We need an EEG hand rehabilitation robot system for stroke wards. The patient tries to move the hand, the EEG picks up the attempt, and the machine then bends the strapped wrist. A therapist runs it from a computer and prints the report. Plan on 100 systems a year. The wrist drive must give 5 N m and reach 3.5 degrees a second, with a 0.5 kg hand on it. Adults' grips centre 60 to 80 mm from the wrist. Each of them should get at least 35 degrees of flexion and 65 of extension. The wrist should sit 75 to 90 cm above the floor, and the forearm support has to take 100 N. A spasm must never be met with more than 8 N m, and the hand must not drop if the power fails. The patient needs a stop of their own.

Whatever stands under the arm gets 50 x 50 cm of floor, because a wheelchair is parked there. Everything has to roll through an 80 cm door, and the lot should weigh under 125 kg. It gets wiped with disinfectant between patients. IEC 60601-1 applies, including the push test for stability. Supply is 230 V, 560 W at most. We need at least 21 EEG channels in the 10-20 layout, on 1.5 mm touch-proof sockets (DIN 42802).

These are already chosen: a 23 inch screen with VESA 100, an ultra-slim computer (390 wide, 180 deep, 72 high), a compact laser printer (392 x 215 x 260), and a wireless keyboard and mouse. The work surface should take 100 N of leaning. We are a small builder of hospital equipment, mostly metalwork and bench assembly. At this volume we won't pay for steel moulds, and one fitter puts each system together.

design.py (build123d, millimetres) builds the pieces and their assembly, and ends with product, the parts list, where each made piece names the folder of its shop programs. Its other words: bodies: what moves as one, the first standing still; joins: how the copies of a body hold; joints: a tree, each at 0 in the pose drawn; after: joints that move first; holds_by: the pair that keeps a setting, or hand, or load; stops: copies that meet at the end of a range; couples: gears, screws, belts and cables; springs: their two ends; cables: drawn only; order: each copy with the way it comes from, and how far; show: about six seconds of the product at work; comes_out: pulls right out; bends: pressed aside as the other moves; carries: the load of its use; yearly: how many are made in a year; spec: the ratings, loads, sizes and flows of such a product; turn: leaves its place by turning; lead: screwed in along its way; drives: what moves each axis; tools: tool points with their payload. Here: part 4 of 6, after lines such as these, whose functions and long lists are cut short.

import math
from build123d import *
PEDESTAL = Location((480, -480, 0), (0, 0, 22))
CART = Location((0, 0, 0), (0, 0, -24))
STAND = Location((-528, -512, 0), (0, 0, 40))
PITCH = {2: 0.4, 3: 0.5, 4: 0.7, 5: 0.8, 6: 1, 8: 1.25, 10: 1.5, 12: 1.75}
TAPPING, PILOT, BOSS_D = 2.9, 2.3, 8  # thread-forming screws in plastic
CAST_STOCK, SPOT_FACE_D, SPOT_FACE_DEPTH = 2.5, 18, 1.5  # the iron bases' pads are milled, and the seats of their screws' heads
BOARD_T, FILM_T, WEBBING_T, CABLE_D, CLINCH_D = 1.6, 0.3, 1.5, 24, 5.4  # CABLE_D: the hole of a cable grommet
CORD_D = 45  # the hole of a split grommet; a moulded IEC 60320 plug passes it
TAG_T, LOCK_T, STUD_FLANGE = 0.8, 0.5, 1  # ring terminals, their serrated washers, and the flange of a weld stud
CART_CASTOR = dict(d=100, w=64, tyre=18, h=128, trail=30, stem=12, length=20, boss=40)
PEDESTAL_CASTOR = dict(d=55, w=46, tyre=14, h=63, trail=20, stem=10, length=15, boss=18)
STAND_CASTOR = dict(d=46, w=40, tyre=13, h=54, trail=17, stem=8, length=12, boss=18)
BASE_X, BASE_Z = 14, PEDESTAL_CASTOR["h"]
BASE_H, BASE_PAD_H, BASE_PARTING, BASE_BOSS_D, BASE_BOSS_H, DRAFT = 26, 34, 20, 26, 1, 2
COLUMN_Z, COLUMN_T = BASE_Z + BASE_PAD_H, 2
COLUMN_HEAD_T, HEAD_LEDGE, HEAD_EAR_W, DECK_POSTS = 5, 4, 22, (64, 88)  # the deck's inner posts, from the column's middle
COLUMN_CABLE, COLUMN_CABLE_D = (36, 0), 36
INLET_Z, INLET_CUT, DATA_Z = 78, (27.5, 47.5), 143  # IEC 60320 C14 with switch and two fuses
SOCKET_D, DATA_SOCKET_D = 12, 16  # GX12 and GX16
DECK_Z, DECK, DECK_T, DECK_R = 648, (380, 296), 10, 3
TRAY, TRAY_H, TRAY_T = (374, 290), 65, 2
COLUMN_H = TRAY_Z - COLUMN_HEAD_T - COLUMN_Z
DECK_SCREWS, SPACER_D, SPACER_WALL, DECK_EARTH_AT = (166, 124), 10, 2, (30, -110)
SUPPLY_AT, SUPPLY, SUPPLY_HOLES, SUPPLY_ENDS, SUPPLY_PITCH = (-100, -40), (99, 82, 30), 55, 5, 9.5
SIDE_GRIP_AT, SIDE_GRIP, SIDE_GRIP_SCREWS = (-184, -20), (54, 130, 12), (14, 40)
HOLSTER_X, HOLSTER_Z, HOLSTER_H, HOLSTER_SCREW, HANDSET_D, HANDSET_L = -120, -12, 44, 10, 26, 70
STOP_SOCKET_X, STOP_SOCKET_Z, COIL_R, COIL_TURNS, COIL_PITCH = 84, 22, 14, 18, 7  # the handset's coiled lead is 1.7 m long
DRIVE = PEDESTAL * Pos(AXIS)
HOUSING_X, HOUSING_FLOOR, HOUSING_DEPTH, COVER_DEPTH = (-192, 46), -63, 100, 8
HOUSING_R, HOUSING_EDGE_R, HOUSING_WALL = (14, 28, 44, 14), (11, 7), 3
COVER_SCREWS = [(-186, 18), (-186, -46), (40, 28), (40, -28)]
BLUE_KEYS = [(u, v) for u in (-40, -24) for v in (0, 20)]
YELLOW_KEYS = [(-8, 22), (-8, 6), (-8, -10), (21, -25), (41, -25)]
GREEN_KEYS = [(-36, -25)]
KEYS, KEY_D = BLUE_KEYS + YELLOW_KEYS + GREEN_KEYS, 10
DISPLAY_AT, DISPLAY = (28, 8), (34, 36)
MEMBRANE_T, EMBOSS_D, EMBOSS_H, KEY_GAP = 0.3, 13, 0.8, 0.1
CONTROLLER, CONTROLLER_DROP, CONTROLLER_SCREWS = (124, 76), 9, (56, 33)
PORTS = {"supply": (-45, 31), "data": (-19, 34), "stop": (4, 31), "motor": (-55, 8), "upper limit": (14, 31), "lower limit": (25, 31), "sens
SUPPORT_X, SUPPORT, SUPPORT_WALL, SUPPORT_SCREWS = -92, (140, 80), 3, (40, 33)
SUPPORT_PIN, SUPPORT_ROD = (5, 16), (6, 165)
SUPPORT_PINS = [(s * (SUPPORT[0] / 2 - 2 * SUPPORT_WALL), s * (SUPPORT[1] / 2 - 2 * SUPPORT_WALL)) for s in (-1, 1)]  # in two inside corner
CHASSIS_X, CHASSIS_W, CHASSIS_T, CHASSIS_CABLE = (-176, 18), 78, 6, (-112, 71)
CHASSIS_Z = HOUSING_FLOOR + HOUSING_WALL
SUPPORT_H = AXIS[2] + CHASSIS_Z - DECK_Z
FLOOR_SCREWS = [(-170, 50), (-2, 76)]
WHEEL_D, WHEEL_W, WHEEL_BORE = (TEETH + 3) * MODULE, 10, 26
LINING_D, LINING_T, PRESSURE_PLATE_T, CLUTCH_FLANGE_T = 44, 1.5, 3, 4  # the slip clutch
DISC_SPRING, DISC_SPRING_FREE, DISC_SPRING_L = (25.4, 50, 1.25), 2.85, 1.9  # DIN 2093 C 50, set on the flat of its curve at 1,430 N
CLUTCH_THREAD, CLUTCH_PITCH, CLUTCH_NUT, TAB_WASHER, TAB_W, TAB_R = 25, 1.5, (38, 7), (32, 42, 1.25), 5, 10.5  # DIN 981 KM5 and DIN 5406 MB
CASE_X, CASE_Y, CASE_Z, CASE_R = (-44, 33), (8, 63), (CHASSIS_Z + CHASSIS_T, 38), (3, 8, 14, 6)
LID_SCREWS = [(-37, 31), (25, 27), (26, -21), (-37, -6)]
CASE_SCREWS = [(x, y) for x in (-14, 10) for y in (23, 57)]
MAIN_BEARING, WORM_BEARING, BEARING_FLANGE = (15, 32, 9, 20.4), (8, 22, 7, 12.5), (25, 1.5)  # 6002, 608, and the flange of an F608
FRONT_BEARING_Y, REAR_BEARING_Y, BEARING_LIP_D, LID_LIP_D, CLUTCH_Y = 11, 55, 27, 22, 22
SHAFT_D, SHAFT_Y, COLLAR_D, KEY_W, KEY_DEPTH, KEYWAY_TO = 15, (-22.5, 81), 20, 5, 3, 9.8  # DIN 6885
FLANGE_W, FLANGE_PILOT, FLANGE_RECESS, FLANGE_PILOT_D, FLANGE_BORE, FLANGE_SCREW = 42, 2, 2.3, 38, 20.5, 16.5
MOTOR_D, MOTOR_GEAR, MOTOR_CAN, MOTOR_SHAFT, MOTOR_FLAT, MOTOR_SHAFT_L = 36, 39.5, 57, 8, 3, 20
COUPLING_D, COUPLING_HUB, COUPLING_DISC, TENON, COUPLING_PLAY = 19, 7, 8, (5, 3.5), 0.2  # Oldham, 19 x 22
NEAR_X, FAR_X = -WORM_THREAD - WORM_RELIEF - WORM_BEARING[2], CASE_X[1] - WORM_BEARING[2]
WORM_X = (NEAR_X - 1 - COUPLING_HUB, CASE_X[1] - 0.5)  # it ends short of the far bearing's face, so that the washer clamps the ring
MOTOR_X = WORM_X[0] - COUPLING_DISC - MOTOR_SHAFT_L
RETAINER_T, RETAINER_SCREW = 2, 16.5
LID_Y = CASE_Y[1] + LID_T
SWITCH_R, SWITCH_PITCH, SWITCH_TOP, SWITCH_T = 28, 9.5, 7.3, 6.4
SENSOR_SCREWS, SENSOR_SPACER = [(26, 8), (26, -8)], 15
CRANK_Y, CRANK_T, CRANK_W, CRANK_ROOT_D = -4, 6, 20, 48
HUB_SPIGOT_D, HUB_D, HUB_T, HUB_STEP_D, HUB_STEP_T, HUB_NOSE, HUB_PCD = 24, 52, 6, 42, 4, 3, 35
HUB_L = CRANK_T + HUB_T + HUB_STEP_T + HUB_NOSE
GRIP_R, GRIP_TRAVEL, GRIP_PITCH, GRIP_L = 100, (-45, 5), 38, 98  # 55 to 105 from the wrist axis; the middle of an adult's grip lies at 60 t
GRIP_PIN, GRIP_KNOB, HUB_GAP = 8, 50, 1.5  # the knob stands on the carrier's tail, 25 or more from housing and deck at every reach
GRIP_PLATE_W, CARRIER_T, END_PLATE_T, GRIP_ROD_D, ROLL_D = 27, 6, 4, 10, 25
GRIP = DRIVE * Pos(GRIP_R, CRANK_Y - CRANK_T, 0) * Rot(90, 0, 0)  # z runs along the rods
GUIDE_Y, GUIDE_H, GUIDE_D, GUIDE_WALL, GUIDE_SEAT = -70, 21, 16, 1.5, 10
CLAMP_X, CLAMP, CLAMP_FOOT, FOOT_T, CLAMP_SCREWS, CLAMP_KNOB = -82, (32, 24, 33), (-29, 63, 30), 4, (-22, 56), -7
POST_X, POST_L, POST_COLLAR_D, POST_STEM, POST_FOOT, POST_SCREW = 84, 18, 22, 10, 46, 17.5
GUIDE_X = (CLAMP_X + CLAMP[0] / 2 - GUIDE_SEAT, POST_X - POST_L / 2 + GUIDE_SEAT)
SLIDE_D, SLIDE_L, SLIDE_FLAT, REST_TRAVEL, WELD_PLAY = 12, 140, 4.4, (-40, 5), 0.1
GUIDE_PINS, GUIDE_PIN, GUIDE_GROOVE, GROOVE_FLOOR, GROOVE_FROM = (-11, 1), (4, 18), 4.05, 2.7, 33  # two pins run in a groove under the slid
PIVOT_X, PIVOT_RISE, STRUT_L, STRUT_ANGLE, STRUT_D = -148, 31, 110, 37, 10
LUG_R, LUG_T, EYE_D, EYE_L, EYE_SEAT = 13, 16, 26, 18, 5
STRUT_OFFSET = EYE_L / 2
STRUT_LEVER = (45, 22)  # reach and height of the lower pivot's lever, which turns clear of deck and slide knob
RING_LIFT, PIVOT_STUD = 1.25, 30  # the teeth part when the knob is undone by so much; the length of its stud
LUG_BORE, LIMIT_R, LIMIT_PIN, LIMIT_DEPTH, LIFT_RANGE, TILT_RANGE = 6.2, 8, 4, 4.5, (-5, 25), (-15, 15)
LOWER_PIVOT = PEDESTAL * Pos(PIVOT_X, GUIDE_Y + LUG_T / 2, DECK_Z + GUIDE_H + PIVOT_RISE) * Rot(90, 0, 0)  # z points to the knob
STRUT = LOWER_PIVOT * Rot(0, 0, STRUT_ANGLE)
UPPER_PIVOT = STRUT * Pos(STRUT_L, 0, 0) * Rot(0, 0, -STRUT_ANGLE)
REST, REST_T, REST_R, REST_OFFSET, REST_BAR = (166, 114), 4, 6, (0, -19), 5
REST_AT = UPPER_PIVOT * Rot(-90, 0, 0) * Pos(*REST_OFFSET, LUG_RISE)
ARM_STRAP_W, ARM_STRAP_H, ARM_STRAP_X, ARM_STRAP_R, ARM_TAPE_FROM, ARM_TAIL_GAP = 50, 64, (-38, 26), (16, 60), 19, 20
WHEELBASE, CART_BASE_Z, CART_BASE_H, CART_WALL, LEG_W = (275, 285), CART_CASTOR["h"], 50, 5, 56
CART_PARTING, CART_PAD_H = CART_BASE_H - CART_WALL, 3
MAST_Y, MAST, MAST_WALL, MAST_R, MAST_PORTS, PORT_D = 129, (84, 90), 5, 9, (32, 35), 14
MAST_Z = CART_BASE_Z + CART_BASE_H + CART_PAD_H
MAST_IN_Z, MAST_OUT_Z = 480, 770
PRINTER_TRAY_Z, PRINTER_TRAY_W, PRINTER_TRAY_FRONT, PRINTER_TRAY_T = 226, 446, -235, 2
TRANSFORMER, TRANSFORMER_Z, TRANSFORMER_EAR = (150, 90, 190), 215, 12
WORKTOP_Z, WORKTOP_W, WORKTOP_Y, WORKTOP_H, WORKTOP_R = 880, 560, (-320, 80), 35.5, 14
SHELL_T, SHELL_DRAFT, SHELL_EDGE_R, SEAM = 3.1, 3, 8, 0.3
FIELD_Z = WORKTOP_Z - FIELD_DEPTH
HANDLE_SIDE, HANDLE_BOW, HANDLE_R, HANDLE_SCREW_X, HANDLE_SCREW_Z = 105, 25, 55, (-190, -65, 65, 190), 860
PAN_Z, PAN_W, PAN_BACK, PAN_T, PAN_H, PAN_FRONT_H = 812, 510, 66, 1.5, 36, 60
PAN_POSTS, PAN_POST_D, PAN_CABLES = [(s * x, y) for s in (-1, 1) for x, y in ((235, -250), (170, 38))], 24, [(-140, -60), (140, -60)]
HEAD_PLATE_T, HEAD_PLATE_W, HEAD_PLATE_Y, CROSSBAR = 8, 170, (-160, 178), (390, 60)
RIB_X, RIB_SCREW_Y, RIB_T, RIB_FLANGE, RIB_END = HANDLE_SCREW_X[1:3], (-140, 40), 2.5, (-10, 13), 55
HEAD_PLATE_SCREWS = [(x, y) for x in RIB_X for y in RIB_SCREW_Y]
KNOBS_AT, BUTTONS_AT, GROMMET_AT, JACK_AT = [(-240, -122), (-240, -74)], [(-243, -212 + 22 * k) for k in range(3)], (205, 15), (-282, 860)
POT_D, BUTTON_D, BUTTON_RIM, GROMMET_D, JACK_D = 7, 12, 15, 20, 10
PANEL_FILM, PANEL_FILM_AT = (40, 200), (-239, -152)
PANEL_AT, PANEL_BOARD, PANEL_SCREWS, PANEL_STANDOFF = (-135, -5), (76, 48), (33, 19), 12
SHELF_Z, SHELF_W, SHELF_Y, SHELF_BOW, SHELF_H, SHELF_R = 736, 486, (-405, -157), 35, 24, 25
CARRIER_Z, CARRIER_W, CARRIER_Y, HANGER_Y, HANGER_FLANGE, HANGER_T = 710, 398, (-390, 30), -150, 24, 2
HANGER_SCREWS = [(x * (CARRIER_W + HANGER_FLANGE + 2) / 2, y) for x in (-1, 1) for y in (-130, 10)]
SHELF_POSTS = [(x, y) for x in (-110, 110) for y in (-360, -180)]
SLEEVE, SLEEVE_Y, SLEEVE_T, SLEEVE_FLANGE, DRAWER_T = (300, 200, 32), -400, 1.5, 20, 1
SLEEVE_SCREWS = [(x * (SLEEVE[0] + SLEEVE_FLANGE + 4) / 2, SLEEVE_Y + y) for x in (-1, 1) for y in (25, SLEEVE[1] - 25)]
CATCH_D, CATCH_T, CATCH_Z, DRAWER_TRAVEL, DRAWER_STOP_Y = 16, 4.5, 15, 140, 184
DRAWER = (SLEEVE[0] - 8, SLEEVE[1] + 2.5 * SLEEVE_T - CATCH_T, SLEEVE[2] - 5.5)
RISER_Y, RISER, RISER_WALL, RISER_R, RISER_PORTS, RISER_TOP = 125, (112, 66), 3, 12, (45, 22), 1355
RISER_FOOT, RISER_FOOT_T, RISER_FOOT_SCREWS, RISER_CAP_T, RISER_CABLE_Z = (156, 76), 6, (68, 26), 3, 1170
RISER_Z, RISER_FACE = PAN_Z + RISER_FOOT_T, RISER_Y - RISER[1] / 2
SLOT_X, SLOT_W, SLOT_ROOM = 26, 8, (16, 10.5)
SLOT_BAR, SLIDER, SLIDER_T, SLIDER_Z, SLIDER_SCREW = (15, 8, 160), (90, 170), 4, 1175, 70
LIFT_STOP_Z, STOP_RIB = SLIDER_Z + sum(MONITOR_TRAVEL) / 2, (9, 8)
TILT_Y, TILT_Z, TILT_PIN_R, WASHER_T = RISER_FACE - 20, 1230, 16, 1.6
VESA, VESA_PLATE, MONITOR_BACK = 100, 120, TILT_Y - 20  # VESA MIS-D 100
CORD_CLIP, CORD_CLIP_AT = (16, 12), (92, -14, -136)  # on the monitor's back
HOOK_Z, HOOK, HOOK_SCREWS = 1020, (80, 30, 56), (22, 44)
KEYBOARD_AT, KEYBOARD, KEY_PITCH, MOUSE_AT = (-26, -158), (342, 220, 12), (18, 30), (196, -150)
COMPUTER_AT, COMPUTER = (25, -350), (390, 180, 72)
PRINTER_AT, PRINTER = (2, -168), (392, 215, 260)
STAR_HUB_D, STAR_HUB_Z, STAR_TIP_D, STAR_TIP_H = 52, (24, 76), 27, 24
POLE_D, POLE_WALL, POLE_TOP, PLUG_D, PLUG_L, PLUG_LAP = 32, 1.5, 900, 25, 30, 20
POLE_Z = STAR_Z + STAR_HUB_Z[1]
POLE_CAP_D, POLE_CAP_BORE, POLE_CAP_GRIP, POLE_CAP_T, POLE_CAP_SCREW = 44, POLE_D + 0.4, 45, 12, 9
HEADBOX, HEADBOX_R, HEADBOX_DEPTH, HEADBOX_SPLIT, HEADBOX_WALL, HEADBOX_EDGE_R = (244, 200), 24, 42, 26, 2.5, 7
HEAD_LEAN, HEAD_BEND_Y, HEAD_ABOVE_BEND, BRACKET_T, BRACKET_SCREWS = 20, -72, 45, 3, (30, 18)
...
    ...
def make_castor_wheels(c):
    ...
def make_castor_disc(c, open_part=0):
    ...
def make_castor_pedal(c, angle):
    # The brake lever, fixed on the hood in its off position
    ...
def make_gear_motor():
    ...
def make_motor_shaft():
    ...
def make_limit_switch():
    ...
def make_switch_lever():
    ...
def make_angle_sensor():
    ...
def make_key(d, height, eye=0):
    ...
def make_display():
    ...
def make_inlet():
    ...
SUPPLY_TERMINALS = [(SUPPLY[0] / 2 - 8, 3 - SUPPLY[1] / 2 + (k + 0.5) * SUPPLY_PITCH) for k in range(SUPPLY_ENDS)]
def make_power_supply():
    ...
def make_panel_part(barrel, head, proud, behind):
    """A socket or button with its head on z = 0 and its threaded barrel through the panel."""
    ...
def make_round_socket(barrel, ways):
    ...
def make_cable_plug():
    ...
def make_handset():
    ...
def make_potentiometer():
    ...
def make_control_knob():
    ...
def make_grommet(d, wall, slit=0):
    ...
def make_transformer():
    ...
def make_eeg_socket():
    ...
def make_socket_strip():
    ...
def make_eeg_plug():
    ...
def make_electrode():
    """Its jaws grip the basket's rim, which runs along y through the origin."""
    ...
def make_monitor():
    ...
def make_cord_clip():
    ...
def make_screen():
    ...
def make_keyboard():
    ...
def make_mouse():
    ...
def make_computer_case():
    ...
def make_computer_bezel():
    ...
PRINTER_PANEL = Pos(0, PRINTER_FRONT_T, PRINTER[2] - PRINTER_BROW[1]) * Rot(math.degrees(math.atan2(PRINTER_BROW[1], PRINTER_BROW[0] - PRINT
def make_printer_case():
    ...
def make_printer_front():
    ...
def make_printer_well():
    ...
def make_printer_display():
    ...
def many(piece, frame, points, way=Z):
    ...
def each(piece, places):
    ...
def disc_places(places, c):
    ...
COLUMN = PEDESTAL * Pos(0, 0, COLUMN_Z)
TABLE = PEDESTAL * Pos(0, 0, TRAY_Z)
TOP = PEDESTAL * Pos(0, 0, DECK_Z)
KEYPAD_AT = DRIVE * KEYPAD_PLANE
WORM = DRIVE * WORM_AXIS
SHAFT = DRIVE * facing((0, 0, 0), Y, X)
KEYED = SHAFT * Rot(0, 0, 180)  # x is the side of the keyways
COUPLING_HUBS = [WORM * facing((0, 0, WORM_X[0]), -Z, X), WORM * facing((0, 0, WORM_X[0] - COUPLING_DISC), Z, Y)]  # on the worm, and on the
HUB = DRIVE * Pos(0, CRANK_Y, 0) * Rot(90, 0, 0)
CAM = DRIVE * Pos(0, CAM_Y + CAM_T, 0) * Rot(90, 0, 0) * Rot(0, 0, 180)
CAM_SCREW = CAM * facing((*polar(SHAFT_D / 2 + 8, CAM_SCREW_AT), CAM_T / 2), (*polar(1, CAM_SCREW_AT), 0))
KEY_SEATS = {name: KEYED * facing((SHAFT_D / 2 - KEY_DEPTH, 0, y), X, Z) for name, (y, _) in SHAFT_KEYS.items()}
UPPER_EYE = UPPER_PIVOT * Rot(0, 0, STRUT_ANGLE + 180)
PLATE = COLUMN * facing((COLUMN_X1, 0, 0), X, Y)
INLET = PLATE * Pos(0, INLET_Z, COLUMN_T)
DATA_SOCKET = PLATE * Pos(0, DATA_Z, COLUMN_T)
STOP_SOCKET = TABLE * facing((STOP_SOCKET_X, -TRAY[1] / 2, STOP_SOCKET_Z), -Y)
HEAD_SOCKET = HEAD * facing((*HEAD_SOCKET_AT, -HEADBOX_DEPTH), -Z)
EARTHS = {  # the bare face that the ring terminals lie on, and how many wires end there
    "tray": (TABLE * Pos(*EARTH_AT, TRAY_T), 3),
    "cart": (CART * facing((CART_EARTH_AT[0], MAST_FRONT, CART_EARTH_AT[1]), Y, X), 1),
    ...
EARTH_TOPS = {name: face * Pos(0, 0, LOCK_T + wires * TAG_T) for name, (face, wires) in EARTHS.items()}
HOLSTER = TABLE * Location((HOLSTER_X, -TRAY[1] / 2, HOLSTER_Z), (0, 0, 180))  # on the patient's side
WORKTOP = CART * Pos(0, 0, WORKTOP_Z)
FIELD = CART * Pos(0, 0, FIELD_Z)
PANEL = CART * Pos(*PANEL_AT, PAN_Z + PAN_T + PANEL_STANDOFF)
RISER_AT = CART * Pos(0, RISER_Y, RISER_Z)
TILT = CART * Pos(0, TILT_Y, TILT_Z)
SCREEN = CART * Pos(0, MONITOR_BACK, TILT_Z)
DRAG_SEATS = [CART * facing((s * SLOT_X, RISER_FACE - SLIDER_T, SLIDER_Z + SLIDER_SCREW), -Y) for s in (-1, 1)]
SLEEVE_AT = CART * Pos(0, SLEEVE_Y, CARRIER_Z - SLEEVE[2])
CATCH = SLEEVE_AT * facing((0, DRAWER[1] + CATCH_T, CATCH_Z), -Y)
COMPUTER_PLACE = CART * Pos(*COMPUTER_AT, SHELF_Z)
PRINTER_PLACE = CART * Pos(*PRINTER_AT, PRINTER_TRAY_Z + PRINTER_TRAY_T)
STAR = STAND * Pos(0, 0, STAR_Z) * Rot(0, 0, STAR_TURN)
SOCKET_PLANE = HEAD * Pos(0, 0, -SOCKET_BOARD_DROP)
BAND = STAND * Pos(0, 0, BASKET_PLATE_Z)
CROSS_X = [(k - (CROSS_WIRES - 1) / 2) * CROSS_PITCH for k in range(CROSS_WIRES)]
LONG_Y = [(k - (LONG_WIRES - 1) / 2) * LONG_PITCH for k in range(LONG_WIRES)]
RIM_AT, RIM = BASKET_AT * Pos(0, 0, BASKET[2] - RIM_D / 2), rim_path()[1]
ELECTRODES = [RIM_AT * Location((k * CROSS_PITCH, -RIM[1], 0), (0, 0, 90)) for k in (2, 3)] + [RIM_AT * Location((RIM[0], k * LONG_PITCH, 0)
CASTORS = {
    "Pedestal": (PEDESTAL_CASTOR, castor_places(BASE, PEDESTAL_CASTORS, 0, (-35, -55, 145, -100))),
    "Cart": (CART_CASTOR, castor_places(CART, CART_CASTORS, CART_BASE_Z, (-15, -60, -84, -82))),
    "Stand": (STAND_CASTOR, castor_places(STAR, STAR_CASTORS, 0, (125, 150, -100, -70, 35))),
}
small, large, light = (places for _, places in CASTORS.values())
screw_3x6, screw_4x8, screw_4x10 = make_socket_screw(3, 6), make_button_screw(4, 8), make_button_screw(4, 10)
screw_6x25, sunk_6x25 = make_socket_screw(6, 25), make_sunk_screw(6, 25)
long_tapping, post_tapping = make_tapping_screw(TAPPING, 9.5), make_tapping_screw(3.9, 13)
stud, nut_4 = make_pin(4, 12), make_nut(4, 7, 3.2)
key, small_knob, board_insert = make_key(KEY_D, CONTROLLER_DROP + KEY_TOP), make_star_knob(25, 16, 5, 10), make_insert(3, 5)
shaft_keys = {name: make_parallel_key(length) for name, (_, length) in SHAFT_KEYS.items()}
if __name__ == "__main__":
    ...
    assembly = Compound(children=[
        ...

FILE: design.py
        *each(make_castor_disc(PEDESTAL_CASTOR), disc_places(small, PEDESTAL_CASTOR)),  # Pedestal castor disc
        COLUMN * make_column(),  # Column-1
        COLUMN * make_column_front(),  # Column front-1
        *each(make_weld_stud(), [EARTHS[name][0] * Pos(0, 0, -STUD_FLANGE) for name in ("column", "plate")]),  # Weld stud
        COLUMN * make_column_foot(),  # Column foot-1
        COLUMN * Pos(0, 0, COLUMN_H) * make_column_head(),  # Column head-1
        TABLE * Pos(*COLUMN_CABLE, 0) * make_grommet(COLUMN_CABLE_D, COLUMN_HEAD_T),  # Head grommet-1
        *many(make_socket_screw(8, 45), PEDESTAL, level(FOOT_BOLTS, BASE_Z + BASE_BOSS_H + SPOT_FACE_DEPTH), -Z),  # Foot bolt
        PLATE * make_connector_plate(),  # Connector plate-1
        *many(screw_4x8, COLUMN, PLATE_SCREWS, X),  # Connector plate screw
        INLET * make_inlet(),  # Mains inlet-1
        DATA_SOCKET * make_round_socket(DATA_SOCKET_D, 4),  # Data socket-1
        DATA_SOCKET * Pos(0, 0, -COLUMN_T - 2.5) * make_nut(DATA_SOCKET_D, 18, 2.5),  # Data socket nut-1
        STOP_SOCKET * make_round_socket(SOCKET_D, 2),  # Stop socket-1
        STOP_SOCKET * Pos(0, 0, -TRAY_T - 2.5) * make_nut(SOCKET_D, 15, 2.5),  # Stop socket nut-1
        HEAD_SOCKET * make_round_socket(SOCKET_D, 5),  # Round socket-1
        HEAD_SOCKET * Pos(0, 0, -HEADBOX_WALL - 2.5) * make_nut(SOCKET_D, 15, 2.5),  # Round socket nut-1
        TABLE * make_table_tray(),  # Table tray-1
        *many(make_socket_screw(6, 8), TABLE, level(HEAD_BOLTS, TRAY_T)),  # Head bolt
        TABLE * Pos(*SUPPLY_AT, TRAY_T) * make_power_supply(),  # Power supply-1
        *many(screw_3x6, TABLE * Pos(*SUPPLY_AT, 0), SUPPLY_SCREWS, -Z),  # Supply screw
        *each(stud, [EARTHS[name][0] * Pos(0, 0, -TRAY_T) for name in ("tray", "cart")]),  # Earth stud
        *each(make_ring(4.3, 8, LOCK_T), [face for face, _ in EARTHS.values()]),  # Earth washer
        *each(make_ring(4.3, 9, TAG_T), [face * Pos(0, 0, LOCK_T + k * TAG_T) for face, wires in EARTHS.values() for k in range(wires)]),  # Earth tag
        *each(nut_4, [EARTH_TOPS[name] for name in ("tray", "cart", "plate", "column")]),  # Earth nut
        EARTH_TOPS["deck"] * make_socket_screw(4, 6),  # Earth screw-1
        TABLE * Pos(*SIDE_GRIP_AT, 0) * make_side_grip(),  # Side grip-1
        *many(long_tapping, TABLE, level(GRIP_SCREWS, TRAY_T)),  # Side grip screw
        HOLSTER * make_holster(),  # Holster-1
        *many(long_tapping, TABLE, HOLSTER_SCREWS, Y),  # Holster screw
        HOLSTER * Pos(0, HANDSET_D / 2 + 9, 3) * make_handset(),  # Stop handset-1
        STOP_SOCKET * make_cable_plug(),  # Handset plug-1
        *many(make_deck_spacer(), TABLE, level(SPACERS, TRAY_T)),  # Deck spacer
        TOP * make_deck(),  # Deck-1
        TOP * make_deck_edge(),  # Deck edge-1
        DRIVE * Pos(*CHASSIS_CABLE, CHASSIS_Z - SUPPORT_H) * make_grommet(CABLE_D, DECK_T),  # Deck grommet-1
        *many(make_socket_screw(5, 70), TABLE, corners(*DECK_SCREWS, 0), -Z),  # Deck screw
        *many(make_socket_screw(5, 75), TABLE, level(INNER_POSTS, -COLUMN_HEAD_T), -Z),  # Post screw
        TOP * Pos(*SUPPORT_AT, 0) * make_drive_support(),  # Drive support-1
        *many(make_pin(*SUPPORT_PIN), TOP * Pos(*SUPPORT_AT, 0), level(SUPPORT_PINS, -DECK_T) + level(SUPPORT_PINS, SUPPORT_H + CHASSIS_T - SUPPORT_PIN[1])),  # Support pin
        *many(make_pin(*SUPPORT_ROD), TOP, corners(*SUPPORT_SCREWS, -DECK_T - 9, about=SUPPORT_AT)),  # Support rod
        *many(make_nut(6, 10, 7), TOP, corners(*SUPPORT_SCREWS, -DECK_T, about=SUPPORT_AT), -Z),  # Support nut
        DRIVE * Pos(0, 0, CHASSIS_Z) * make_chassis(),  # Chassis-1
        DRIVE * Pos(*CHASSIS_CABLE, CHASSIS_Z + CHASSIS_T) * make_grommet(CABLE_D, CHASSIS_T),  # Chassis grommet-1
        DRIVE * make_gear_case(),  # Gear case-1
        *many(make_sunk_screw(4, 12), DRIVE, level(CASE_SCREWS, CHASSIS_Z), -Z),  # Case screw
        DRIVE * make_gear_lid(),  # Gear lid-1
        *many(make_socket_screw(4, 12), DRIVE, across(LID_SCREWS, LID_Y), Y),  # Lid screw
        WORM * Pos(0, 0, MOTOR_X) * make_gear_motor(),  # Gear motor-1
        WORM * Location((0, 0, MOTOR_X), (0, 0, 90)) * make_motor_shaft(),  # Gear motor shaft-1
        WORM * Pos(0, 0, MOTOR_X) * make_motor_flange(),  # Motor flange-1
        *many(make_sunk_screw(3, 25), WORM, level(MOTOR_SCREWS, CASE_X[0] + FLANGE_PILOT)),  # Motor screw
        *many(make_socket_screw(4, 25), WORM, level(FLANGE_SCREWS, MOTOR_X), -Z),  # Flange screw
        WORM * make_worm(),  # Worm-1
        *each(make_coupling_hub(), COUPLING_HUBS),  # Coupling hub
        WORM * Pos(0, 0, WORM_X[0] - COUPLING_DISC) * make_coupling_disc(),  # Coupling disc-1
        *each(make_set_screw(4, 6), [hub * facing((MOTOR_FLAT + 6, 0, -COUPLING_HUB / 2), X) for hub in COUPLING_HUBS]),  # Worm set screw
        WORM * Pos(0, 0, NEAR_X) * make_inner_ring(WORM_BEARING),  # Near bearing inner-1
        WORM * Pos(0, 0, NEAR_X) * make_outer_ring(WORM_BEARING),  # Near bearing outer-1
        WORM * Pos(0, 0, FAR_X) * make_inner_ring(WORM_BEARING),  # Far bearing inner-1
        WORM * Pos(0, 0, FAR_X) * make_flanged_ring(),  # Far bearing outer-1
        WORM * Pos(0, 0, CASE_X[1]) * make_ring(4.3, 12, 1),  # Worm washer-1
        WORM * Pos(0, 0, CASE_X[1] + 1) * screw_4x8,  # Worm screw-1
        WORM * Pos(0, 0, CASE_X[1]) * make_bearing_retainer(),  # Bearing retainer-1
        *many(make_button_screw(3, 8), WORM, [(0, s * RETAINER_SCREW, CASE_X[1] + RETAINER_T) for s in (-1, 1)]),  # Retainer screw
        KEYED * make_output_shaft(),  # Output shaft-1
        KEY_SEATS["Hub key"] * shaft_keys["Hub key"],  # Hub key-1
        KEY_SEATS["Clutch key"] * shaft_keys["Clutch key"],  # Clutch key-1
        KEY_SEATS["Cam key"] * shaft_keys["Cam key"],  # Cam key-1
        KEYED * Pos(0, 0, WHEEL_Y) * make_worm_wheel(),  # Worm wheel-1
        KEYED * Pos(0, 0, CLUTCH_Y) * make_clutch_hub(),  # Clutch hub-1
        *many(make_ring(WHEEL_BORE, LINING_D, LINING_T), KEYED, [(0, 0, y) for y in LINING_Y]),  # Clutch lining
        KEYED * Pos(0, 0, PRESSURE_PLATE_Y) * make_pressure_plate(),  # Pressure plate-1
        KEYED * Pos(0, 0, PRESSURE_PLATE_Y - DISC_SPRING_L) * make_disc_spring(),  # Clutch spring-1
        KEYED * Pos(0, 0, TAB_WASHER_Y) * make_tab_washer(),  # Tab washer-1
        KEYED * Pos(0, 0, TAB_WASHER_Y - CLUTCH_NUT[1]) * make_clutch_nut(),  # Clutch nut-1
        SHAFT * Pos(0, 0, CRANK_Y) * make_hub_spacer(),  # Hub spacer-1
        *many(make_inner_ring(MAIN_BEARING), SHAFT, [(0, 0, FRONT_BEARING_Y), (0, 0, REAR_BEARING_Y)]),  # Main bearing inner
        *many(make_outer_ring(MAIN_BEARING), SHAFT, [(0, 0, FRONT_BEARING_Y), (0, 0, REAR_BEARING_Y)]),  # Main bearing outer
        CAM * make_limit_cam(),  # Limit cam-1
        CAM_SCREW * make_set_screw(4, 8),  # Cam set screw-1
        *each(make_limit_switch(), [DRIVE * place for place in SWITCHES]),  # Limit switch
        *each(make_switch_lever(), [DRIVE * place for place in SWITCHES]),  # Limit switch lever
        *many(make_socket_screw(2, 10), DRIVE, across(SWITCH_SCREWS, LID_Y + SWITCH_T), Y),  # Switch screw
        SHAFT * Pos(0, 0, SHAFT_Y[1] - MAGNET_T) * make_pin(MAGNET_D, MAGNET_T),  # Sensor magnet-1
        *many(make_ring(3.2, 6, SENSOR_SPACER), DRIVE, across(SENSOR_SCREWS, LID_Y), Y),  # Sensor spacer
        SHAFT * Pos(0, 0, LID_Y + SENSOR_SPACER) * make_angle_sensor(),  # Angle sensor-1
        *many(make_socket_screw(3, 20), DRIVE, across(SENSOR_SCREWS, LID_Y + SENSOR_SPACER + BOARD_T), Y),  # Sensor screw
        DRIVE * make_housing(),  # Housing-1
        SHAFT * Pos(0, 0, HOUSING_WALL) * make_felt_ring(),  # Felt ring-1
        KEYPAD_AT * Pos(0, 0, -MEMBRANE_T) * make_keypad_film(),  # Keypad film-1
        KEYPAD_AT * make_keypad_membrane(),  # Keypad membrane-1
        KEYPAD_AT * Pos(0, 0, -CONTROLLER_DROP - BOARD_T) * make_controller_board(),  # Controller board-1
        *many(make_tapping_screw(TAPPING, 8), KEYPAD_AT, corners(*CONTROLLER_SCREWS, -CONTROLLER_DROP - BOARD_T), -Z),  # Controller screw
        *many(key, KEYPAD_AT, level(BLUE_KEYS, -CONTROLLER_DROP)),  # Blue key
        *many(key, KEYPAD_AT, level(YELLOW_KEYS, -CONTROLLER_DROP)),  # Yellow key
        *many(key, KEYPAD_AT, level(GREEN_KEYS, -CONTROLLER_DROP)),  # Green key
        KEYPAD_AT * Pos(*DISPLAY_AT, -CONTROLLER_DROP) * make_display(),  # Display-1
        *many(screw_4x8, DRIVE, level(FLOOR_SCREWS, HOUSING_FLOOR), -Z),  # Floor screw
        DRIVE * make_housing_cover(),  # Housing cover-1
        *many(make_tapping_screw(TAPPING, 13), DRIVE, across(COVER_SCREWS, HOUSING_DEPTH - COVER_DEPTH + 3), Y),  # Cover screw
        HUB * Rot(0, 0, 180) * make_hub(),  # Hub-1
        HUB * make_crank(),  # Crank-1
        *many(make_sunk_screw(4, 10), HUB, level(HUB_SCREWS, 0), -Z),  # Crank screw
        HUB * Pos(0, 0, HUB_L) * make_ring(6.4, 18, WASHER_T),  # Hub washer-1
        HUB * Pos(0, 0, HUB_L + WASHER_T) * make_button_screw(6, 12),  # Hub screw-1
        HUB * Pos(0, 0, HUB_L - HUB_NOSE) * make_hub_cap(),  # Hub cap-1
        GRIP * make_grip_carrier(),  # Grip carrier-1
        GRIP * Pos(GRIP_PIN, 0, CARRIER_T - 10) * make_pin(5, 10),  # Grip pin-1
        *many(make_grip_rod(), GRIP, level(GRIP_RODS, CARRIER_T)),  # Grip rod
        *many(make_grip_roll(), GRIP, level(GRIP_RODS, CARRIER_T)),  # Grip roll
        *many(make_sunk_screw(5, 14), GRIP, level(GRIP_RODS, 0), -Z),  # Carrier screw
        GRIP * Pos(0, 0, CARRIER_T + GRIP_L) * make_grip_end(),  # Grip end-1
        *many(make_socket_screw(5, 12), GRIP, level(GRIP_RODS, CARRIER_T + GRIP_L + END_PLATE_T)),  # Grip screw
        GRIP * make_hand_strap(),  # Hand strap-1
        GRIP * make_hand_loop_tape(),  # Hand loop tape-1
        *each(make_hand_hook_tape(), [GRIP, GRIP * Location((0, 0, 2 * HAND_MIDDLE), (0, 180, 0))]),  # Hand hook tape
        GRIP * facing((GRIP_KNOB, 0, -CRANK_T), -Z) * make_star_knob(25, 16, 5, 12),  # Grip knob-1
        TOP * Pos(CLAMP_X, GUIDE_Y, 0) * make_guide_clamp(),  # Guide clamp-1
        *many(make_pin(*GUIDE_PIN), TOP, [(CLAMP_X + x, GUIDE_Y, 0) for x in GUIDE_PINS]),  # Guide pin
        TOP * Pos(POST_X, GUIDE_Y, 0) * make_guide_post(),  # Guide post-1
        TOP * facing((GUIDE_X[0], GUIDE_Y, GUIDE_H), X) * make_guide_tube(),  # Guide tube-1
        *many(make_button_screw(4, 12), TOP, level(GUIDE_SCREWS, FOOT_T)),  # Guide screw
        TOP * facing((CLAMP_X + CLAMP_KNOB, GUIDE_Y - SLIDE_FLAT - 10, GUIDE_H), -Y) * small_knob,  # Slide knob-1
        TOP * facing((PIVOT_X + LUG_R, GUIDE_Y, GUIDE_H), X, -Y) * make_slide_rod(),  # Slide rod-1
        LOWER_PIVOT * make_slide_head(),  # Slide head-1
        *each(make_strut_eye(), [STRUT, UPPER_EYE]),  # Strut eye
        *each(make_pin(LIMIT_PIN, 12), [place * Pos(-LIMIT_R, 0, -8) for place in (STRUT, UPPER_EYE)]),  # Limit pin
        STRUT * facing((0, 0, -STRUT_OFFSET), X) * make_strut(),  # Strut-1
        STRUT * Pos(0, 0, LUG_T) * make_clamping_lever(*STRUT_LEVER, 6, PIVOT_STUD),  # Strut lever-1
        UPPER_EYE * Pos(0, 0, LUG_T) * make_star_knob(32, 21, 6, PIVOT_STUD),  # Strut knob-1
        UPPER_PIVOT * make_rest_lug(),  # Rest lug-1
        REST_AT * make_rest_plate(),  # Rest plate-1
        *many(make_sunk_screw(5, 14), REST_AT, level(REST_SCREWS, REST_T)),  # Rest screw
        REST_AT * make_cushion(),  # Cushion-1
        REST_AT * make_cushion_cover(),  # Cushion cover-1
        *many(make_arm_strap(), REST_AT, [(x, 0, 0) for x in ARM_STRAP_X]),  # Arm strap
        *many(make_arm_loop_tape(), REST_AT, [(x, 0, 0) for x in ARM_STRAP_X]),  # Arm loop tape
        *each(make_arm_hook_tape(), [REST_AT * Location((x, 0, 0), (0, 0, turn)) for x in ARM_STRAP_X for turn in (0, 180)]),  # Arm hook tape

        CART * Pos(0, 0, CART_BASE_Z) * make_cart_base(),  # Cart base-1
        *each(make_castor_stem(CART_CASTOR), large),  # Cart castor stem
        *each(make_castor_hood(CART_CASTOR), large),  # Cart castor hood
        *each(make_castor_pedal(CART_CASTOR, 15), large),  # Cart castor pedal
        *each(make_castor_wheels(CART_CASTOR), large),  # Cart castor wheels
        *each(make_castor_disc(CART_CASTOR), disc_places(large, CART_CASTOR)),  # Cart castor disc
        *each(make_tread(), [CART * Location((s * WHEELBASE[0], -WHEELBASE[1], CART_BASE_Z + CART_BASE_H), (0, 0, s * LEG_ANGLE)) for s in (-1, 1)]),  # Tread
        CART * Pos(0, MAST_Y, MAST_Z) * make_main_column(),  # Main column-1
        *many(screw_6x25, CART, level(MAST_SCREWS, CART_BASE_Z + CART_PARTING + SPOT_FACE_DEPTH), -Z),  # Main column screw
        *each(make_grommet(CORD_D, MAST_WALL, slit=2), [CART * facing((0, MAST_BACK, MAST_IN_Z), Y), CART * facing((0, MAST_FRONT, MAST_OUT_Z), -Y)]),  # Column grommet
        *many(make_tray_post(), CART, level(TRAY_POST_POINTS, MAST_Z)),  # Tray post
        CART * Pos(0, 0, PRINTER_TRAY_Z) * make_printer_tray(),  # Printer tray-1
        *many(make_button_screw(6, 55), CART, level(TRAY_POST_POINTS, PRINTER_TRAY_Z + PRINTER_TRAY_T)),  # Tray post screw
        *many(make_button_screw(5, 8), CART, across(PRINTER_TRAY_SCREWS, MAST_FRONT - PRINTER_TRAY_T), -Y),  # Printer tray screw
        CART * Pos(0, MAST_BACK, TRANSFORMER_Z) * make_transformer(),  # Isolating transformer-1
        *many(make_button_screw(5, 8), CART, across(TRANSFORMER_SCREWS, MAST_BACK + 2), Y),  # Transformer screw
        CART * Pos(0, 0, PAN_Z) * make_head_plate(),  # Head plate-1
        *many(sunk_6x25, CART, level(MAST_SCREWS, PAN_Z)),  # Head plate screw
        CART * Pos(0, RISER_Y, PAN_Z) * make_grommet(CORD_D, HEAD_PLATE_T, slit=2),  # Plate grommet-1
        CART * Pos(0, (WORKTOP_Y[0] + PAN_BACK) / 2, PAN_Z) * make_worktop_tray(),  # Worktop tray-1
        *many(make_grommet(CABLE_D, PAN_T), CART, level(PAN_CABLES, PAN_Z + PAN_T)),  # Tray grommet
        *many(make_nut(3, 5.5, PANEL_STANDOFF), PANEL, corners(*PANEL_SCREWS, -PANEL_STANDOFF)),  # Panel standoff
        PANEL * make_panel_board(),  # Panel board-1
        *many(screw_3x6, PANEL, corners(*PANEL_SCREWS, BOARD_T)),  # Panel board screw
        *many(screw_3x6, PANEL, corners(*PANEL_SCREWS, -PANEL_STANDOFF - PAN_T), -Z),  # Standoff screw
        *many(make_worktop_rib(), CART, [(x, 0, PAN_Z + PAN_T) for x in RIB_X]),  # Worktop rib
        *many(make_socket_screw(6, 12), CART, level(HEAD_PLATE_SCREWS, PAN_Z + PAN_T + RIB_T)),  # Worktop tray screw
        WORKTOP * Pos(0, WORKTOP_Y[0], 0) * make_handle(),  # Handle-1
        *many(make_socket_screw(6, 16), CART, [(x, WORKTOP_Y[0] + PAN_T + RIB_T * (x in RIB_X), HANDLE_SCREW_Z) for x in HANDLE_SCREW_X], Y),  # Handle screw
        WORKTOP * make_worktop(),  # Worktop-1
        *many(make_worktop_post(), CART, level(PAN_POSTS, PAN_Z + PAN_T)),  # Worktop post
        *many(post_tapping, CART, level(PAN_POSTS, PAN_Z), -Z),  # Worktop screw
        FIELD * Pos(*PANEL_FILM_AT, 0) * make_panel_film(),  # Panel film-1
        *many(make_potentiometer(), FIELD, level(KNOBS_AT, -SHELL_T)),  # Potentiometer
        *many(make_nut(POT_D, 10, 2), FIELD, level(KNOBS_AT, 0)),  # Potentiometer nut
        *many(make_control_knob(), FIELD, level(KNOBS_AT, 0.5)),  # Control knob
        *many(make_panel_part(BUTTON_D, BUTTON_RIM, 1.5, 16), FIELD, level(BUTTONS_AT, 0)),  # Worktop button
        *many(make_nut(BUTTON_D, 15, 2.5), FIELD, level(BUTTONS_AT, -SHELL_T - 2.5)),  # Button nut
        WORKTOP * JACK * make_ring(JACK_D + 0.2, 15, 1),  # Socket gasket-1
        WORKTOP * JACK * Pos(0, 0, 0.85) * make_panel_part(JACK_D, 15, 1.5, 16),  # Headphone socket-1
        WORKTOP * JACK * Pos(0, 0, -SHELL_T - 2.5) * make_nut(JACK_D, 13, 2.5),  # Headphone socket nut-1
        FIELD * Pos(*GROMMET_AT, 0) * make_grommet(GROMMET_D, SHELL_T),  # Grommet-1
        CART * Pos(0, 0, CARRIER_Z) * make_shelf_carrier(),  # Shelf carrier-1

        *many(stud, CART, level(HANGER_SCREWS, PAN_Z + PAN_T), -Z),  # Hanger stud
        *many(nut_4, CART, level(HANGER_SCREWS, PAN_Z - HANGER_T), -Z),  # Hanger nut
        CART * Pos(0, 0, SHELF_Z) * make_shelf(),  # Shelf-1
        *many(make_shelf_post(), CART, level(SHELF_POSTS, CARRIER_Z + HANGER_T)),  # Shelf post
        *many(post_tapping, CART, level(SHELF_POSTS, CARRIER_Z), -Z),  # Shelf screw
        *each(make_stay(), [CART * side for side in SHELF_SIDES]),  # Shelf stay
        *each(screw_4x10, [CART * side * Pos(0, 0, SHELF_SKIRT) for side in SHELF_SIDES]),  # Shelf side screw
        SLEEVE_AT * make_drawer_sleeve(),  # Drawer sleeve-1
        *many(make_clinch_nut(), CART, level(SLEEVE_SCREWS, CARRIER_Z + HANGER_T)),  # Sleeve nut
        *many(make_button_screw(4, 6), CART, level(SLEEVE_SCREWS, CARRIER_Z - SLEEVE_T), -Z),  # Sleeve screw
        CATCH * make_pot_magnet(),  # Drawer magnet-1
        CATCH * facing((0, 0, -SLEEVE_T), -Z) * make_nut(3, 5.5, 2.4),  # Magnet nut-1
        SLEEVE_AT * Pos(0, DRAWER[1] / 2, SLEEVE_T) * make_drawer(),  # Drawer-1
        SLEEVE_AT * Pos(0, DRAWER_STOP_Y, SLEEVE_T + DRAWER_T) * make_clinch_nut(),  # Drawer nut-1
        SLEEVE_AT * facing((0, DRAWER_STOP_Y, SLEEVE_T), -Z) * make_socket_screw(4, 6),  # Drawer stop screw-1
        RISER_AT * make_monitor_column(),  # Monitor column-1
        CART * facing((0, RISER_Y + RISER[1] / 2, RISER_CABLE_Z), Y) * make_grommet(CORD_D, RISER_WALL, slit=2),  # Monitor grommet-1
        RISER_AT * Pos(0, 0, -RISER_FOOT_T) * make_monitor_foot(),  # Monitor foot-1
        *many(sunk_6x25, RISER_AT, corners(*RISER_PORTS, -RISER_FOOT_T), -Z),  # Monitor column screw
        *many(make_socket_screw(6, 12), RISER_AT, corners(*RISER_FOOT_SCREWS, 0)),  # Monitor foot screw
        *many(make_slot_cover(), CART, [(s * SLOT_X, RISER_FACE, RISER_Z) for s in (-1, 1)]),  # Slot cover
        *many(make_slot_bar(), CART, [(s * SLOT_X, RISER_FACE + RISER_WALL, SLIDER_Z) for s in (-1, 1)]),  # Slot bar
        CART * Pos(0, RISER_Y, RISER_TOP) * make_column_cap(),  # Column cap-1
        *many(make_button_screw(6, 12), CART, corners(*RISER_PORTS, RISER_TOP + RISER_CAP_T, about=(0, RISER_Y))),  # Cap screw
        TILT * make_monitor_slider(),  # Monitor slider-1
        *each(make_shoulder_screw(), [seat * Pos(0, 0, -SLIDER_T - RISER_WALL) for seat in DRAG_SEATS]),  # Slider screw
        *each(make_slider_spring(), DRAG_SEATS),  # Slider spring
        CART * facing((0, RISER_FACE, LIFT_STOP_Z), -Y) * make_socket_screw(5, 8),  # Lift stop screw-1
        *many(make_star_knob(25, 16, 5, 16), CART, [(s * SLOT_X, RISER_FACE - SLIDER_T, SLIDER_Z - SLIDER_SCREW) for s in (-1, 1)], -Y),  # Slider knob
        TILT * make_monitor_yoke(),  # Monitor yoke-1
        *each(make_ring(6.4, 12, WASHER_T), [TILT * facing((s * SLIDER[0] / 2, 0, 0), s * X) for s in (-1, 1)]),  # Friction washer
        *each(make_socket_screw(6, 20), [TILT * facing((s * YOKE_W / 2, 0, 0), s * X) for s in (-1, 1)]),  # Tilt bolt
        *each(make_nut(6, 10, 7), [TILT * facing((s * (SLIDER[0] / 2 - SLIDER_T), 0, 0), -s * X) for s in (-1, 1)]),  # Tilt nut
        *each(screw_4x10, [TILT * facing((s * YOKE_W / 2, 0, -TILT_PIN_R), s * X) for s in (-1, 1)]),  # Tilt stop screw
        SCREEN * make_monitor(),  # Monitor-1
        SCREEN * make_screen(),  # Monitor screen-1
        *many(make_cord_clip(), SCREEN, [(s * CORD_CLIP_AT[0], *CORD_CLIP_AT[1:]) for s in (-1, 1)]),  # Cord clip
        *many(make_socket_screw(4, 12), SCREEN, across(corners(VESA / 2, VESA / 2), SLIDER_T), Y),  # Monitor screw
        CART * Pos(RISER[0] / 2, RISER_Y, HOOK_Z) * make_cable_holder(),  # Cable holder-1
        *many(make_button_screw(3, 8), CART, [(RISER[0] / 2 + 4, RISER_Y, HOOK_Z + z) for z in HOOK_SCREWS], X),  # Holder screw
        FIELD * Pos(*KEYBOARD_AT, 0) * make_keyboard(),  # Keyboard-1
        FIELD * Pos(*MOUSE_AT, 0) * make_mouse(),  # Mouse-1
        COMPUTER_PLACE * make_computer_case(),  # Computer-1
        COMPUTER_PLACE * make_computer_bezel(),  # Computer bezel-1
        COMPUTER_PLACE * facing((-12, -1, 15), -Y) * make_pin(14, 3),  # Computer button-1
        PRINTER_PLACE * make_printer_case(),  # Printer-1
        PRINTER_PLACE * make_printer_front(),  # Printer front-1
        PRINTER_PLACE * Pos(0, 0, PRINTER[2]) * make_printer_well(),  # Printer well-1
        PRINTER_PLACE * PRINTER_PANEL * Pos(5, 0, 0) * make_printer_display(),  # Printer display-1

        STAR * make_star_base(),  # Star base-1
        *each(make_castor_stem(STAND_CASTOR), light),  # Stand castor stem
        *each(make_castor_hood(STAND_CASTOR, shroud=True), light),  # Stand castor hood
        *each(make_castor_wheels(STAND_CASTOR), light),  # Stand castor wheels
        *each(make_castor_disc(STAND_CASTOR, 0.62), disc_places(light, STAND_CASTOR)),  # Stand castor rim
        STAND * Pos(0, 0, POLE_Z) * make_pole(),  # Pole-1
        STAND * Pos(0, 0, POLE_Z) * make_pole_plug(),  # Pole plug-1
        STAR * facing((0, 0, STAR_HUB_Z[0]), -Z) * make_socket_screw(10, 40),  # Pole bolt-1
        STAND * Pos(0, 0, POLE_TOP) * make_pole_cap(),  # Pole cap-1
        STAND * facing((0, POLE_D / 2 + 10, POLE_TOP - POLE_CAP_GRIP / 2), Y) * small_knob,  # Head knob-1
        BRACKET * make_head_bracket(),  # Head bracket-1
        *many(make_button_screw(5, 10), BRACKET, [(0, s * POLE_CAP_SCREW, BRACKET_T) for s in (-1, 1)]),  # Bracket screw
        HEAD * make_headbox_back(),  # Headbox back-1
        *many(make_insert(4, 6), HEAD, corners(*BRACKET_SCREWS, -HEADBOX_DEPTH), -Z),  # Headbox insert
        *many(screw_4x8, HEAD, corners(*BRACKET_SCREWS, -HEADBOX_DEPTH - BRACKET_T), -Z),  # Headbox screw
        *many(board_insert, HEAD, corners(*AMPLIFIER_SCREWS, AMPLIFIER_Z)),  # Amplifier insert
        HEAD * Pos(0, 0, AMPLIFIER_Z) * make_amplifier_board(),  # Amplifier board-1
        HEAD * Pos(SHIELD_X, 0, AMPLIFIER_Z + BOARD_T + SHIELD[2]) * Rot(180, 0, 0) * make_shield(),  # Shield-1
        *many(screw_3x6, HEAD, corners(*AMPLIFIER_SCREWS, AMPLIFIER_Z + BOARD_T)),  # Amplifier screw
        HEAD * make_headbox_front(),  # Headbox front-1
        *many(board_insert, HEAD, level(SOCKET_BOARD_SCREWS, -SOCKET_BOARD_DROP) + corners(*HEADBOX_SCREWS, -HEADBOX_SPLIT), -Z),  # Front insert
        HEAD * make_overlay(),  # Overlay-1
        SOCKET_PLANE * Pos(0, 0, -BOARD_T) * make_socket_board(),  # Socket board-1
        *many(screw_3x6, SOCKET_PLANE, level(SOCKET_BOARD_SCREWS, -BOARD_T), -Z),  # Socket board screw
        *many(make_eeg_socket(), SOCKET_PLANE, level(SOCKETS, 0)),  # Electrode socket
        *many(make_socket_strip(), SOCKET_PLANE, level(STRIP_ROWS, 0)),  # Socket strip
        *many(make_key(ROUND_KEY_D, SOCKET_BOARD_DROP + 3, ROUND_KEY_EYE), SOCKET_PLANE, level(ROUND_KEYS, 0)),  # Round key
        *many(make_key(KEY_D, SOCKET_BOARD_DROP + 1), SOCKET_PLANE, level(HEAD_KEYS, 0)),  # White key
        *many(make_pin(3, SOCKET_BOARD_DROP + 1), SOCKET_PLANE, level(LAMPS, 0)),  # Lamp
        *many(make_socket_screw(3, 8), HEAD, corners(*HEADBOX_SCREWS, -HEADBOX_SPLIT - 2.5), -Z),  # Shell screw
        *many(make_eeg_plug(), HEAD, level(SCALP, 0)),  # Electrode plug
        RIM_AT * make_basket_rim(),  # Basket rim-1
        *each(make_cross_wire(), [BASKET_AT * Location((x, 0, 0), (0, 0, 90)) for x in CROSS_X]),  # Cross wire
        *many(make_long_wire(), BASKET_AT, [(0, y, 0) for y in LONG_Y]),  # Long wire
        BAND * facing((0, POLE_D / 2, 0), Y, X) * make_basket_plate(),  # Basket plate-1
        BAND * make_pole_band(),  # Pole band-1
        *many(make_button_screw(5, 8), BAND, [(s * BAND_SCREW, BAND_EAR - BAND_T / 2, 0) for s in (-1, 1)], -Y),  # Band screw
        *each(make_electrode(), ELECTRODES),  # Electrode
    ])


# ---- The product
WHITE, BLACK, STEEL = "#eef0f4 paint", "black plastic", "stainless steel"
DC01, S235, ALUMINIUM, BRIGHT = "steel DC01", "mild steel S235", "aluminium 6061-T6", "stainless steel 304"


def made(material, finish, *names, **more):
    return {name: {"folder": name.lower().replace(" ", "_"), "material": material, "finish": finish, **more} for name in names}


def standard(size, *names, **more):
    return {name: {"bought": size, **more} for name in names}


def bought(what, material, finish, grams, **more):
    return {"bought": what, "material": material, "finish": finish, "grams": grams, **more}


def thread(male, d, points, way, length, pitch=None):
    return [{"male": male, "d": d, "pitch": pitch or PITCH[d], "from": list(p), "to": list(Vector(p) + way * length)} for p in points]


def star_knob(d, size, stud, grams):
    return bought(f"star knob {d}, M{size}x{stud} stud, DIN 6336", "pa6, glass-filled", BLACK, grams, threads=thread(True, size, [(0, 0, 0)], -Z, stud))


def panel_part(name, what, d, pitch, behind, material, finish, grams, nut):
    return {name: bought(what, material, finish, grams, threads=thread(True, d, [(0, 0, 0)], -Z, behind, pitch)),
            nut: bought(f"panel nut M{d}x{pitch}", "brass", "nickel", d / 8, threads=thread(False, d, [(0, 0, 0)], Z, 2.5, pitch))}


def castor(station, what, parts):
    c = CASTORS[station][0]
    stem = {"threads": thread(True, c["stem"], [(0, 0, 0)], Z, c["length"])}
    return {f"{station} castor {part}": bought(what, "zinc steel" if part == "stem" else "pa6", finish, grams, **(stem if part == "stem" else {})) for part, finish, grams in parts}


def copies(name, count):
    return [f"{name}-{k + 1}" for k in range(count)]


def one(*names):
    return [f"{name}-1" for name in names]


def joined(name, count, other, kind):
    return [[copy, other, kind] for copy in copies(name, count)]


def point(frame, *p):
    return list((frame * Pos(*p)).position)


def way(frame, v):
    return list((frame * Pos(v)).position - frame.position)


def put(names, frame=None, v=None, travel=0):
    names = names if isinstance(names, list) else [names]
    return {"put": names, "from": way(frame, v), "travel": travel} if frame else {"put": names}


def group(name, *steps):
    return {"group": name, "steps": list(steps)}


def threaded(strap):
    """A strap goes round its bars with its tapes sewn on."""
    return [{"put": copies, "in_place": "threaded"} for copies in ([strap], STRAPS[strap][:1], STRAPS[strap][1:])]


def castor_parts(station, k):
    """The copies of one castor: its stem, what swivels, and what rolls."""
    name, discs = f"{station} castor", "rim" if station == "Stand" else "disc"
    return [f"{name} stem-{k}"], [f"{name} hood-{k}"] + [f"{name} pedal-{k}"] * (station != "Stand"), [f"{name} wheels-{k}", f"{name} {discs}-{2 * k - 1}", f"{name} {discs}-{2 * k}"]


def castor_steps(station):
    return [put(sum(castor_parts(station, k + 1), []), CART, -Z, 60) for k in range(len(CASTORS[station][1]))]


def earthing(name):
    """Serrated washer, ring terminals, and the nut or screw of an earth point."""
    (face, wires), n = EARTHS[name], list(EARTHS).index(name)
    first = sum(count for _, count in list(EARTHS.values())[:n])
    stack = [f"Earth washer-{n + 1}", *[f"Earth tag-{first + k + 1}" for k in range(wires)], "Earth screw-1" if name == "deck" else f"Earth nut-{n + 1}"]
    return [put(copy, face, Z, 240) for copy in stack]


EVERY_CASTOR = [(station, k + 1, c, place) for station, (c, places) in CASTORS.items() for k, place in enumerate(places)]


def cable(d, finish, *stations):
    """stations: (frame, point) or (frame, point, body); the cable runs smoothly through them."""
    p = [Vector(point(s[0], s[1])) for s in stations]
    legs = [(b - a).normalized() for a, b in zip(p, p[1:])]
    ways = [(a + b).normalized() for a, b in zip([legs[0], *legs], [*legs, legs[-1]])]
    return {"d": d, "finish": finish, "through": [[s[2] if len(s) > 2 else "frame", list(q), list(v)] for s, q, v in zip(stations, p, ways)]}


def along(frame, *points):
    return [(frame, p) for p in points]


def port(name, side=0):
    """side: -1 or 1 for the wire to one of a socket's two pins."""
    (u, v), under = PORTS[name], -CONTROLLER_DROP - BOARD_T
    return along(KEYPAD_AT, (u + 2 * side, v, under - 12), (u + side, v, under))


def terminal(k):
    x, y = SUPPLY_TERMINALS[k]
    return along(TABLE * Pos(*SUPPLY_AT, TRAY_T), (x + 22, y, SUPPLY[2] - 9), (x, y, SUPPLY[2] - 9.5))


def up_the_column(dx, dy):
    x, y = COLUMN_CABLE[0] + dx, COLUMN_CABLE[1] + dy
    return along(COLUMN, (x, y, DATA_Z + 60), (x, y, COLUMN_H - 20), (x, y, COLUMN_H + 4))


def up_the_support(dx, dy):
    x, y = CHASSIS_CABLE[0] + dx, CHASSIS_CABLE[1] + dy
    return along(DRIVE, (x, y, CHASSIS_Z - SUPPORT_H - DECK_T - 4), (x, y, CHASSIS_Z - 20), (x, y, CHASSIS_Z + CHASSIS_T + 6))


def up_the_mast(dx):
    return along(CART, (dx, MAST_BACK + 25, MAST_IN_Z - 6), (dx, MAST_BACK - 8, MAST_IN_Z), (dx, MAST_Y + 10, MAST_IN_Z + 45))


def outlet(k):
    x, y, z = (k - 1.5) * 34, MAST_BACK + TRANSFORMER[1] * 0.6, TRANSFORMER_Z + TRANSFORMER[2]
    return along(CART, (x, y, z - 10), (x, y, z + 25))


def to_monitor(side):
    """Out of the column's back, and round one side of it in a loop that is slack over the whole lift."""
    x, back, z = 6 * side, RISER_Y + RISER[1] / 2, RISER_CABLE_Z
    u, v, w = CORD_CLIP_AT[0], CORD_CLIP_AT[1] + CORD_CLIP[1] / 2, CORD_CLIP_AT[2]
    return along(CART, (x, RISER_Y, PAN_Z - 15), (x, RISER_Y, RISER_Z + 20), (x, RISER_Y, z - 40), (x, back - 2, z), (5 * x, back + 28, z - 8), (13 * x, back, z - 45)) + [
        (SCREEN, (side * (u + du), v + dv, w + dw), "monitor") for du, dv, dw in ((-18, 58, 0), (-24, 18, 0), (-10, 0, 0), (10, 0, 0), (28, 3, 10), (30, 8, 28), (26, 1, 40))]


def to_computer(x):
    y, z = COMPUTER_AT[1] + COMPUTER[1], SHELF_Z + COMPUTER[2] / 2
    return along(CART, (x, y + 30, z), (x, y, z))


def through_tray(x, y):
    return along(CART, (x, y, PAN_Z + 6), (x, y, PAN_Z - 6), (x, y - 12, PAN_Z - 26)) + to_computer(x)


def panel_port(u, v):
    return along(PANEL, (u, v, BOARD_T + 14), (u, v, BOARD_T))


def from_worktop(at, depth, to):
    (x, y), z = at, FIELD_Z - depth
    return along(CART, (x, y, z), (x + 4, y + 2, z - 12), (x + 26, y + 14, z - 20)) + along(PANEL, (to[0] - 12, to[1] - 14, 24)) + panel_port(*to)


def tag(name, k, angle):
    """The end of a wire on the kth ring terminal of an earth point."""
    z = LOCK_T + (k + 0.5) * TAG_T
    return along(EARTHS[name][0], (*polar(16, angle), z + 6), (*polar(5.5, angle), z + 0.9))


def coiled_lead():
    x, y, z = STOP_SOCKET_X - 30, -TRAY[1] / 2 - 34, HOLSTER_Z - 34
    return along(TABLE, *[(x - COIL_PITCH * k / 6, y - u, z + v) for k in range(6 * COIL_TURNS + 1) for u, v in [polar(COIL_R, -60 * k)]])


GATHER = (SCALP_AT[0] + 8, -4, 42)  # where the electrode leads enter their sleeve
SLEEVE_END = (70, 28, 790)
STRAPS = {"Hand strap-1": one("Hand loop tape") + copies("Hand hook tape", 2), **{f"Arm strap-{k}": [f"Arm loop tape-{k}", f"Arm hook tape-{2 * k - 1}", f"Arm hook tape-{2 * k}"] for k in (1, 2)}}
FRONT_INSERTS = len(SOCKET_BOARD_SCREWS) + 4
KNOB_UNDONE = 360 * RING_LIFT / PITCH[6]
EARTH_WIRE = "#9bc53d plastic"

product = {
    "name": "EEG hand rehabilitation robot system",
    "yearly": 100,
    "pieces": {
        **made("cast iron", "#1fa9de paint", "Pedestal base"),
        **made("cast iron", WHITE, "Cart base"),
        **made("aluminium A356", "chrome", "Star base"),
        **made(DC01, WHITE, "Column", "Column front", "Connector plate", "Table tray", "Printer tray", "Worktop tray", "Worktop rib", "Shelf carrier", "Drawer sleeve", "Drawer", "Monitor slider", "Monitor yoke", "Column cap", "Head bracket"),
        **made(S235, WHITE, "Column foot", "Column head", "Deck spacer", "Tray post", "Head plate", "Monitor foot", "Basket rim", "Cross wire", "Long wire", "Basket plate"),
        **made(S235, "#d9dcdc paint", "Pole", "Pole plug"),
        **made(DC01, "#d9dcdc paint", "Pole band"),
        **made(S235, "black paint", "Drive support"),
        **made(S235, "zinc steel", "Slot bar", "Chassis"),
        **made(DC01, "tin", "Shield"),
        **made(ALUMINIUM, "#121417 paint", "Deck"),
        **made("aluminium 5052-H32", "aluminium", "Deck edge"),
        **made("aluminium 5052-H32", "black paint", "Rest plate"),
        **made(ALUMINIUM, "aluminium", "Gear case", "Gear lid", "Motor flange", "Limit cam", "Pole cap"),
        **made(ALUMINIUM, "chrome", "Guide clamp", "Guide post", "Hub cap"),
        **made(ALUMINIUM, "black anodised aluminium", "Rest lug"),
        **made("aluminium 6063-T6", WHITE, "Main column", "Monitor column"),
        **made(BRIGHT, STEEL, "Crank", "Grip carrier", "Grip end", "Bearing retainer", "Pressure plate"),
        **made(BRIGHT, "chrome", "Guide tube"),
        **made("stainless steel 303", "chrome", "Hub"),
        **made("stainless steel 303", STEEL, "Output shaft", "Grip rod", "Hub spacer"),
        **made("stainless steel 303", STEEL, "Clutch hub", threads=thread(True, CLUTCH_THREAD, [(0, 0, 0)], Z, CLUTCH_THREAD_L, CLUTCH_PITCH)),
        **made("alloy steel 42CrMo4", "chrome", "Slide rod", "Slide head", "Strut", "Strut eye"),
        **made("alloy steel 42CrMo4", "steel", "Worm"),
        **made("spring steel", "zinc steel", "Slider spring"),
        **made("PA12", "#f2f5f8 paint", "Housing", "Housing cover", "Holster", "Cable holder"),
        **made("PA12", "#86c67c paint", "Side grip"),
        **made("resin", "#eceeee paint", "Headbox front", "Headbox back"),
        **made("ABS", "#eef1f8 plastic", "Worktop", "Shelf", "Handle", "Worktop post", "Shelf post"),
        **made("PET", "#a6e6b0 plastic", "Keypad film"),
        **made("PET", "#dfe7f6 plastic", "Panel film"),
        **made("PET", "clear", "Keypad membrane"),
        **made("PET", "#dde2e6 plastic", "Overlay"),
        **made("PVC", BLACK, "Slot cover"),
        **made("rubber", "black rubber", "Tread"),
        **made("foam", "black rubber", "Grip roll"),  # sprayed all over with a polyurethane skin
        **made("foam", "black foam", "Cushion"),
        **made("polyurethane rubber", "#24262b rubber", "Cushion cover"),
        **made("fabric", "#24262b fabric", "Arm strap", "Hand strap"),
